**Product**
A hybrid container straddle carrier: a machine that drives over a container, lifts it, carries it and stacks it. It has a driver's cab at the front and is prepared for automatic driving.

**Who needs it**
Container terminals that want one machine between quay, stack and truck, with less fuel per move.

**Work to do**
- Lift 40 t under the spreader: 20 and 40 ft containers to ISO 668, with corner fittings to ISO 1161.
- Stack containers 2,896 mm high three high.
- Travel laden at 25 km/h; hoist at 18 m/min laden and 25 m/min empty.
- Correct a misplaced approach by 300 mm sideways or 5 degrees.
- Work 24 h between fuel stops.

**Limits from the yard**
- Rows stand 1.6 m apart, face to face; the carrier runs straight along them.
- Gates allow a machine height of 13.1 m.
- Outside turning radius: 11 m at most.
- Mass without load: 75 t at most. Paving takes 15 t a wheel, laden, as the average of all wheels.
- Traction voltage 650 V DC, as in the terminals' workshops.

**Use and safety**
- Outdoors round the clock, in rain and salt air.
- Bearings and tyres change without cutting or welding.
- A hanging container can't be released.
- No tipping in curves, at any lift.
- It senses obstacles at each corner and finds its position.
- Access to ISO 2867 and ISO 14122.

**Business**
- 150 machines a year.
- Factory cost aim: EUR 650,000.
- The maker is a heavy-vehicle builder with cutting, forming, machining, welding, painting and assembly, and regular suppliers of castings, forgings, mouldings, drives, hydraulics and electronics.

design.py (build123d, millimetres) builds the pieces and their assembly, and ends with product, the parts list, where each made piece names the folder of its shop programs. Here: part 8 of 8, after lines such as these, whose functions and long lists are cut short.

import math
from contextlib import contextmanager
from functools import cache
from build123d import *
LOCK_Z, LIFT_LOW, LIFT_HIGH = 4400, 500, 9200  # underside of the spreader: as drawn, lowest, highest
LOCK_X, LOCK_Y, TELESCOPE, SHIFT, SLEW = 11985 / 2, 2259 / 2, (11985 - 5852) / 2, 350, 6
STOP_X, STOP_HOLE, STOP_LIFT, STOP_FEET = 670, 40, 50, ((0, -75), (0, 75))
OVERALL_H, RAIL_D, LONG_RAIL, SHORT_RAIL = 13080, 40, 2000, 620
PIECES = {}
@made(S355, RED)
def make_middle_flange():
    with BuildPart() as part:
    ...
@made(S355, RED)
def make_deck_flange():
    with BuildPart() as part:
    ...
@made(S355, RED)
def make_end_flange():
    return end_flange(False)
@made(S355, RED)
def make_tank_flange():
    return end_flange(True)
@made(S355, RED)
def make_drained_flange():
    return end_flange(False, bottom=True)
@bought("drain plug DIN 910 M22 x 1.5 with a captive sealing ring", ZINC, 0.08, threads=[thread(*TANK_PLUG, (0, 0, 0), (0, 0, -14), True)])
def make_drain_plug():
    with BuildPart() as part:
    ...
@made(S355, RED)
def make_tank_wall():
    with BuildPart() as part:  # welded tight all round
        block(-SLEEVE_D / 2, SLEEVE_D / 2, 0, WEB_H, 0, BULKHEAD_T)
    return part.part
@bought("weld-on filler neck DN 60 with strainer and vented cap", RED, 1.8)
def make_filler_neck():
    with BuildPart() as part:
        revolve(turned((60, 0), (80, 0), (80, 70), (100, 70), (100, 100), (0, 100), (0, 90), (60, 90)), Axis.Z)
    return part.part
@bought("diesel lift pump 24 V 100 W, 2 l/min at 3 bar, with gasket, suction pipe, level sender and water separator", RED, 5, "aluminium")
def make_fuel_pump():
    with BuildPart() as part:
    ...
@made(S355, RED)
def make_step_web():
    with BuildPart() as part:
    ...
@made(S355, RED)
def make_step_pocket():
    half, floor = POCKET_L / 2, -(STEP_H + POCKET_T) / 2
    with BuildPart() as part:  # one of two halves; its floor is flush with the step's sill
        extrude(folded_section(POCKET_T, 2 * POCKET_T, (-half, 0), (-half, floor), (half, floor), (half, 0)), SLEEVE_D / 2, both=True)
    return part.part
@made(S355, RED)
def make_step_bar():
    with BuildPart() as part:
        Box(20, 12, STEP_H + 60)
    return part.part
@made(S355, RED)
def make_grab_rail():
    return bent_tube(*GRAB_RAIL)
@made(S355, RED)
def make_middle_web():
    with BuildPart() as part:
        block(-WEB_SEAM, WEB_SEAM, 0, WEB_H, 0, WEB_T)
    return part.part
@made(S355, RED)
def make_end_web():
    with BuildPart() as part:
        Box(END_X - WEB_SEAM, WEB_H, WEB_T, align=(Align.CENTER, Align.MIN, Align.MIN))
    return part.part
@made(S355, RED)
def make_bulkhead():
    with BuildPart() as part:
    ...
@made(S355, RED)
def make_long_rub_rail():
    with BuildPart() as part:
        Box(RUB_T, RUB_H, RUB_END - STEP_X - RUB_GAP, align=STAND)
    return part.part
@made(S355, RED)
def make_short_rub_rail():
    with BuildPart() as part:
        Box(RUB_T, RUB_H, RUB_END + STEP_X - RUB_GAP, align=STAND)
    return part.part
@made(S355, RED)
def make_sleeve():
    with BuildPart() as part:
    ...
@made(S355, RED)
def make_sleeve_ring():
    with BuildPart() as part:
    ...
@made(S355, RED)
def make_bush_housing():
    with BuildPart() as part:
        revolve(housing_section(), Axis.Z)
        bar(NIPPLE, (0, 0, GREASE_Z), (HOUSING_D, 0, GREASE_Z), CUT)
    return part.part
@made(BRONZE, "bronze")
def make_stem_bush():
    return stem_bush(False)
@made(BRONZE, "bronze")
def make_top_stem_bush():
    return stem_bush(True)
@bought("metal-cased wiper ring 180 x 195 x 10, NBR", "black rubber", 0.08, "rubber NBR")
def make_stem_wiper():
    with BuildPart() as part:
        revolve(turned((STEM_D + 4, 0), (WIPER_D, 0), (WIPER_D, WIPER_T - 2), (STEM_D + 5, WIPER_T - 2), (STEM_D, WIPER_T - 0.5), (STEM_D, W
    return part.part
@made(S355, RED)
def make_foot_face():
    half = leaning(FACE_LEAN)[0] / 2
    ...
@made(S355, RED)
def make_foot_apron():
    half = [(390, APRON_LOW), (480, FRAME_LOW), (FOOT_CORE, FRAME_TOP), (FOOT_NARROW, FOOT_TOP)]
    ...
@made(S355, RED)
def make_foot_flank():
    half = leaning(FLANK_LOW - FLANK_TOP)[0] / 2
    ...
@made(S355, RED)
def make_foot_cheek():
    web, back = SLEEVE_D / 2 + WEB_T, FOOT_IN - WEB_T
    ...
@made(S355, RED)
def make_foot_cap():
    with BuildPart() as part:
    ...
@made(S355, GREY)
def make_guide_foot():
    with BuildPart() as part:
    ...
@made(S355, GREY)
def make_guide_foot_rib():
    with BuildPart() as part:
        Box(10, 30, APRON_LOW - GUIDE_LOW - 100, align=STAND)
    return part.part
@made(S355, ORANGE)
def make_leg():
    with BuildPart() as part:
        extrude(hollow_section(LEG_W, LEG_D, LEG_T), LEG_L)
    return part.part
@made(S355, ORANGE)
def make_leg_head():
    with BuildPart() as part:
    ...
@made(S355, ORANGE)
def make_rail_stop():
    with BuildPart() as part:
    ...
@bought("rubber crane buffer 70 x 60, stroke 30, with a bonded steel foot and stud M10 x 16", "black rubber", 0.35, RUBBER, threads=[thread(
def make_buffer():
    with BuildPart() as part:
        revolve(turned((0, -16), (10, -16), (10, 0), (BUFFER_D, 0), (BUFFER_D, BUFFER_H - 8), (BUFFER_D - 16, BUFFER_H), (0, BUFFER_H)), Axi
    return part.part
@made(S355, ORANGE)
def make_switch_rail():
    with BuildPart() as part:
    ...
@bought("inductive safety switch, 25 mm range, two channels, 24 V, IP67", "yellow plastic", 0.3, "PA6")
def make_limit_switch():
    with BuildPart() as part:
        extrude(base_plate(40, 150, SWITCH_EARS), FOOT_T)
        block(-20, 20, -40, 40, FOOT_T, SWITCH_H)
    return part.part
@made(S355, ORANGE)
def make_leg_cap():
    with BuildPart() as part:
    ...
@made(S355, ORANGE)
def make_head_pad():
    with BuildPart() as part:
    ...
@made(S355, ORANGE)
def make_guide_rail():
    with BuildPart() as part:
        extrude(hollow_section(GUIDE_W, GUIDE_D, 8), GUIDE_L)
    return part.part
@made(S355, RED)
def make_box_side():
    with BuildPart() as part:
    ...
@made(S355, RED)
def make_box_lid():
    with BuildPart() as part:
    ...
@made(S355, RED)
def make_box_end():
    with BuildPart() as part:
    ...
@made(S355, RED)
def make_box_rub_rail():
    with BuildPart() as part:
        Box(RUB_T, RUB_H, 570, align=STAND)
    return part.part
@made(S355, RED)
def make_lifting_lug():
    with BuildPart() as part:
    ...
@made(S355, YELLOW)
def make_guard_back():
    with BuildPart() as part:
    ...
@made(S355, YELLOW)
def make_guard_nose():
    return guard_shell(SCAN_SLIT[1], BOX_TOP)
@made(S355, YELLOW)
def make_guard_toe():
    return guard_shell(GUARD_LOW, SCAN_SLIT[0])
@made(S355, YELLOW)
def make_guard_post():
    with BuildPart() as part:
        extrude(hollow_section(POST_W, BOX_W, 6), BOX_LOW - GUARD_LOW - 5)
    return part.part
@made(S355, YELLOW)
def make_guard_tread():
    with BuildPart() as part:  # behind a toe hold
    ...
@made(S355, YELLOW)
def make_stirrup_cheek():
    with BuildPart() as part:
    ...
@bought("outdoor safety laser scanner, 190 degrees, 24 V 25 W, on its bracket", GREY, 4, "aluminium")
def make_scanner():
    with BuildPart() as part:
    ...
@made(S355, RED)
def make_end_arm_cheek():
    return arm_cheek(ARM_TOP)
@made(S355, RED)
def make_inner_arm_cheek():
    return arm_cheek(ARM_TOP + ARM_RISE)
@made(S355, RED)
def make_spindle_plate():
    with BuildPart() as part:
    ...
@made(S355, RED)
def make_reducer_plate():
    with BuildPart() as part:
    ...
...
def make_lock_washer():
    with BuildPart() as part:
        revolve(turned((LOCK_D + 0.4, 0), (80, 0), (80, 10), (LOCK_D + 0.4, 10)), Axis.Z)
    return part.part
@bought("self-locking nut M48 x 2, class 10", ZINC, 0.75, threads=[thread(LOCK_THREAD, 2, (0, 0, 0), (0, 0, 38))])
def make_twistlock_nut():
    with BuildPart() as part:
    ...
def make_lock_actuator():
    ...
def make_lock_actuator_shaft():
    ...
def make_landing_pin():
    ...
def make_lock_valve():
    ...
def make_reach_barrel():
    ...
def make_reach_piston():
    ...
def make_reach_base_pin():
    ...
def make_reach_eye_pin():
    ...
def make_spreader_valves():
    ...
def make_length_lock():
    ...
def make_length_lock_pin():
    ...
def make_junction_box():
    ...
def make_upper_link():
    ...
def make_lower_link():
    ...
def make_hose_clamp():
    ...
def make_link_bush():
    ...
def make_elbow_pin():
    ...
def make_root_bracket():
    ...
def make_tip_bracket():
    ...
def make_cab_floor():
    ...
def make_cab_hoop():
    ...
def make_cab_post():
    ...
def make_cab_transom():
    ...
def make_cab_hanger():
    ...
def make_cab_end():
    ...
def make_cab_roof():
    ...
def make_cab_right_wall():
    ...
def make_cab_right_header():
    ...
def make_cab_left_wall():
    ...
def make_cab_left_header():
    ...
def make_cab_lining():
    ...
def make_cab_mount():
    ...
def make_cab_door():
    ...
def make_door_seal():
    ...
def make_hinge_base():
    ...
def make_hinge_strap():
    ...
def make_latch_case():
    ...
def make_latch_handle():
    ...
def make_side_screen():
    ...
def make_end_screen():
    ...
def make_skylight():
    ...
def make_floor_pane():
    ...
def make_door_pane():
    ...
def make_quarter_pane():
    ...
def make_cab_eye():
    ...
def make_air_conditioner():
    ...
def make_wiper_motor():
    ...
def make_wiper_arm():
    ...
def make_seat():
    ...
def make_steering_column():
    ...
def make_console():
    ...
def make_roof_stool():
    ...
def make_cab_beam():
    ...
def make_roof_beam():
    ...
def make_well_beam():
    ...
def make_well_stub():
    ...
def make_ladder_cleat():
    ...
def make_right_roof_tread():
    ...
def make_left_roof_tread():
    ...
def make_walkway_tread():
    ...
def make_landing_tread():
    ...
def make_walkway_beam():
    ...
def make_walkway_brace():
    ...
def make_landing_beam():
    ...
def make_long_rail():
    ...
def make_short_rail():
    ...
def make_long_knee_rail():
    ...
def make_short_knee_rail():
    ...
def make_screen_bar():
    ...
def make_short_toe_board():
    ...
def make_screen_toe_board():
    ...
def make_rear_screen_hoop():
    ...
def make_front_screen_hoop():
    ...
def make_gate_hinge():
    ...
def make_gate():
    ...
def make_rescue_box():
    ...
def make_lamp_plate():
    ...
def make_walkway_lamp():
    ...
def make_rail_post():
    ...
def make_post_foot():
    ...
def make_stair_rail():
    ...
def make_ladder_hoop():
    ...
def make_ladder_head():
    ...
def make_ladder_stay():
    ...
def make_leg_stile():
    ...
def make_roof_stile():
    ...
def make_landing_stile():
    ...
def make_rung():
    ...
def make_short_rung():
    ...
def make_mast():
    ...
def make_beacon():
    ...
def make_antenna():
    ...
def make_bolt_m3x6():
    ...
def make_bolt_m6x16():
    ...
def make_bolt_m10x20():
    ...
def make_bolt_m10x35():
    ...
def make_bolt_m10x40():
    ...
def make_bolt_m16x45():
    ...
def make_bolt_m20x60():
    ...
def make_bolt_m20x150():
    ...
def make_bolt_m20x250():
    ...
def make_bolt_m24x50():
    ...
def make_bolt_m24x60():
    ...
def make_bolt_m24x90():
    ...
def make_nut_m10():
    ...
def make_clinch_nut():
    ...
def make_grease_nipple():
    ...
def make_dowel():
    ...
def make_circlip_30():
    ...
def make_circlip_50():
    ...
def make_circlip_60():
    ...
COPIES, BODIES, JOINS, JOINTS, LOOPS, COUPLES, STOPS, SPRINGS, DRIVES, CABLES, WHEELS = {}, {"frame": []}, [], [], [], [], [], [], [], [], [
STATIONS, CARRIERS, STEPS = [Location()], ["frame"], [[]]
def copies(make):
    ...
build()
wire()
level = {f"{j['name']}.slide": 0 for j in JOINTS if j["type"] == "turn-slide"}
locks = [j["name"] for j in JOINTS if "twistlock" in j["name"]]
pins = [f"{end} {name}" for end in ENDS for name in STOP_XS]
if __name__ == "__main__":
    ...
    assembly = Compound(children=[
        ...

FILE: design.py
        *copies(make_lock_actuator),  # Lock actuator
        *copies(make_lock_actuator_shaft),  # Lock actuator shaft
        *copies(make_landing_pin),  # Landing pin
        *copies(make_lock_valve),  # Lock valve
        *copies(make_reach_barrel),  # Reach barrel
        *copies(make_reach_piston),  # Reach piston
        *copies(make_reach_base_pin),  # Reach base pin
        *copies(make_reach_eye_pin),  # Reach eye pin
        *copies(make_spreader_valves),  # Spreader valves
        *copies(make_length_lock),  # Length lock
        *copies(make_length_lock_pin),  # Length lock pin
        *copies(make_junction_box),  # Junction box
        *copies(make_upper_link),  # Upper link
        *copies(make_lower_link),  # Lower link
        *copies(make_hose_clamp),  # Hose clamp
        *copies(make_link_bush),  # Link bush
        *copies(make_elbow_pin),  # Elbow pin
        *copies(make_root_bracket),  # Root bracket
        *copies(make_tip_bracket),  # Tip bracket
        *copies(make_cab_floor),  # Cab floor
        *copies(make_cab_hoop),  # Cab hoop
        *copies(make_cab_post),  # Cab post
        *copies(make_cab_transom),  # Cab transom
        *copies(make_cab_end),  # Cab end
        *copies(make_cab_roof),  # Cab roof
        *copies(make_cab_right_wall),  # Cab right wall
        *copies(make_cab_right_header),  # Cab right header
        *copies(make_cab_left_wall),  # Cab left wall
        *copies(make_cab_left_header),  # Cab left header
        *copies(make_cab_lining),  # Cab lining
        *copies(make_cab_mount),  # Cab mount
        *copies(make_cab_door),  # Cab door
        *copies(make_door_seal),  # Door seal
        *copies(make_hinge_base),  # Hinge base
        *copies(make_hinge_strap),  # Hinge strap
        *copies(make_latch_case),  # Latch case
        *copies(make_latch_handle),  # Latch handle
        *copies(make_side_screen),  # Side screen
        *copies(make_end_screen),  # End screen
        *copies(make_skylight),  # Skylight
        *copies(make_floor_pane),  # Floor pane
        *copies(make_door_pane),  # Door pane
        *copies(make_quarter_pane),  # Quarter pane
        *copies(make_cab_hanger),  # Cab hanger
        *copies(make_cab_eye),  # Cab eye
        *copies(make_air_conditioner),  # Air conditioner
        *copies(make_wiper_motor),  # Wiper motor
        *copies(make_wiper_arm),  # Wiper arm
        *copies(make_seat),  # Seat
        *copies(make_steering_column),  # Steering column
        *copies(make_console),  # Console
        *copies(make_roof_stool),  # Roof stool
        *copies(make_cab_beam),  # Cab beam
        *copies(make_roof_beam),  # Roof beam
        *copies(make_well_beam),  # Well beam
        *copies(make_well_stub),  # Well stub
        *copies(make_ladder_cleat),  # Ladder cleat
        *copies(make_right_roof_tread),  # Right roof tread
        *copies(make_left_roof_tread),  # Left roof tread
        *copies(make_walkway_tread),  # Walkway tread
        *copies(make_landing_tread),  # Landing tread
        *copies(make_walkway_beam),  # Walkway beam
        *copies(make_walkway_brace),  # Walkway brace
        *copies(make_landing_beam),  # Landing beam
        *copies(make_long_rail),  # Long rail
        *copies(make_short_rail),  # Short rail
        *copies(make_long_knee_rail),  # Long knee rail
        *copies(make_short_knee_rail),  # Short knee rail
        *copies(make_screen_bar),  # Screen bar
        *copies(make_short_toe_board),  # Short toe board
        *copies(make_screen_toe_board),  # Screen toe board
        *copies(make_rear_screen_hoop),  # Rear screen hoop
        *copies(make_front_screen_hoop),  # Front screen hoop
        *copies(make_gate_hinge),  # Gate hinge
        *copies(make_gate),  # Gate
        *copies(make_rescue_box),  # Rescue box
        *copies(make_lamp_plate),  # Lamp plate
        *copies(make_walkway_lamp),  # Walkway lamp
        *copies(make_rail_post),  # Rail post
        *copies(make_post_foot),  # Post foot
        *copies(make_stair_rail),  # Stair rail
        *copies(make_ladder_hoop),  # Ladder hoop
        *copies(make_ladder_head),  # Ladder head
        *copies(make_ladder_stay),  # Ladder stay
        *copies(make_leg_stile),  # Leg stile
        *copies(make_roof_stile),  # Roof stile
        *copies(make_landing_stile),  # Landing stile
        *copies(make_rung),  # Rung
        *copies(make_short_rung),  # Short rung
        *copies(make_mast),  # Mast
        *copies(make_beacon),  # Beacon
        *copies(make_antenna),  # Antenna
        *copies(make_bolt_m3x6),  # Bolt m3x6
        *copies(make_bolt_m6x16),  # Bolt m6x16
        *copies(make_bolt_m10x20),  # Bolt m10x20
        *copies(make_bolt_m10x35),  # Bolt m10x35
        *copies(make_bolt_m10x40),  # Bolt m10x40
        *copies(make_bolt_m16x45),  # Bolt m16x45
        *copies(make_bolt_m20x60),  # Bolt m20x60
        *copies(make_bolt_m20x150),  # Bolt m20x150
        *copies(make_bolt_m20x250),  # Bolt m20x250
        *copies(make_bolt_m24x50),  # Bolt m24x50
        *copies(make_bolt_m24x60),  # Bolt m24x60
        *copies(make_bolt_m24x90),  # Bolt m24x90
        *copies(make_nut_m10),  # Nut m10
        *copies(make_clinch_nut),  # Clinch nut
        *copies(make_grease_nipple),  # Grease nipple
        *copies(make_dowel),  # Dowel
        *copies(make_circlip_30),  # Circlip 30
        *copies(make_circlip_50),  # Circlip 50
        *copies(make_circlip_60),  # Circlip 60
    ])

    product = {
        "name": "Container straddle carrier", "yearly": 150, "pieces": PIECES,
        "bodies": BODIES, "joins": JOINS, "joints": JOINTS, "loops": LOOPS, "couples": COUPLES, "stops": STOPS, "springs": SPRINGS, "drives": DRIVES, "order": STEPS[0],
        # 650 V DC, unearthed and watched by the insulation monitor: the battery (400 A peak, 2 x 120 mm2) through the two contactors to the bus of six inverters and the brake chopper;
        # from the bus through the fuse block to the converter, and through fuse block and feed contactors to the generator set (115 A, 2 x 35 mm2) and two power packs (17 A each).
        # 400 V AC: one inverter (350 A peak) for each of four travel motors and two hoist motors; the motor cables (3 x 35 and 3 x 50 mm2) also carry encoder, fan and hoist brake.
        # Each power cable has an earth core.
        # 24 V DC: converter 200 A, backed by the battery tray, through the fuse block to PLC, stop board, safety relay, contactor coils and air conditioner; PLC outputs to lamps,
        # beacon and antenna; from the generator set's terminals to radiator fan and coolant pump; from the console to three wipers; from the left I/O box to the fuel pump.
        # Bus and stop cables (24 V 10 A, CAN, two stop channels): PLC to generator set, traction battery, cab console and steering column; safety relay to the stop buttons of cab and top frame,
        # the battery's own contactors, the inverters, the engine's fuel valve, drum encoder, four load cells, the two switches on the leg and each side frame's I/O box, and from there to two scanners,
        # the side cabinet with its stop button, the brake and steering valves and the steering cylinder's sensor; from the right I/O box along the service arm to the spreader's
        # junction boxes, valve block, side-shift sensors and length locks, and through the energy chains to the lock valves, and from these to lock switches and landing pins.
        # Any of the four stop buttons opens both channels: the relay drops battery and feed contactors, the inverters' torque, the fuel valve and the oil valves; the spring brakes close.
        # The relay also stops the hoist over 110 kN or under 2 kN on a rope, and at the upper limit switch, which backs the encoder's cams.
        # It allows only lowering over 255 kN on the four load cells together, which is 44 t under the spreader, or while the four lock switches are not all open or all shut.
        # By the steering sensors and the drum encoder the PLC limits the travel speed to 0.15 g of cornering, and to 0.1 g over 6000 of lift; the relay watches the motors' encoders, and brakes beyond that.
        # From the lower switch upward it watches the drum encoder, apart from the PLC, and drops the brakes over 100 mm/s: a missed slow-down ends 190 under the buffers.
        # Above CAB_ZONE the front boom stands beside the cab: there the relay allows no slew toward the cab, and it stops the hoist at that height until both side-shift sensors agree.
        # Oil at 200 bar: each power pack to its valve station, steering cylinder and four wheel brakes; the right one also to the spreader's valves, cylinders and locks.
        # Cables and hoses are drawn as bundles, without their clips, glands and grommets
        "cables": CABLES,
        "rolls": {"along": [1, 0, 0], "wheels": WHEELS},
        "tools": [{"on": "Spreader middle web-1", "at": [0, 0, LOCK_Z], "payload_kg": 40000}],
        "carries": [{"on": [f"Twistlock-{k}" for k in (1, 2, 3, 4)], "newtons": 392000}],
        "show": [{"move": {"roll": 2500, **{pin: STOP_LIFT for pin in pins}, **level}, "seconds": 1.5},
                 {"move": {"hoist": -1500, "front telescope": -TELESCOPE, "rear telescope": -TELESCOPE, "front side shift": 200, "rear side shift": -200, **level}, "seconds": 1.5},
                 {"move": {**{lock: 90 for lock in locks}, **{pin: 0 for pin in pins if "20 ft" in pin}, "front side shift": 0, "rear side shift": 0, **level}, "seconds": 0.7},
                 {"move": {"hoist": 4600, **level}, "seconds": 1.8},
                 {"move": {"right steering": -40, "left steering": 18, **level}, "seconds": 1}],
        "spec": {"grams": 66e6, "size": [None, 5000, OVERALL_H], "volts": 650},
    }
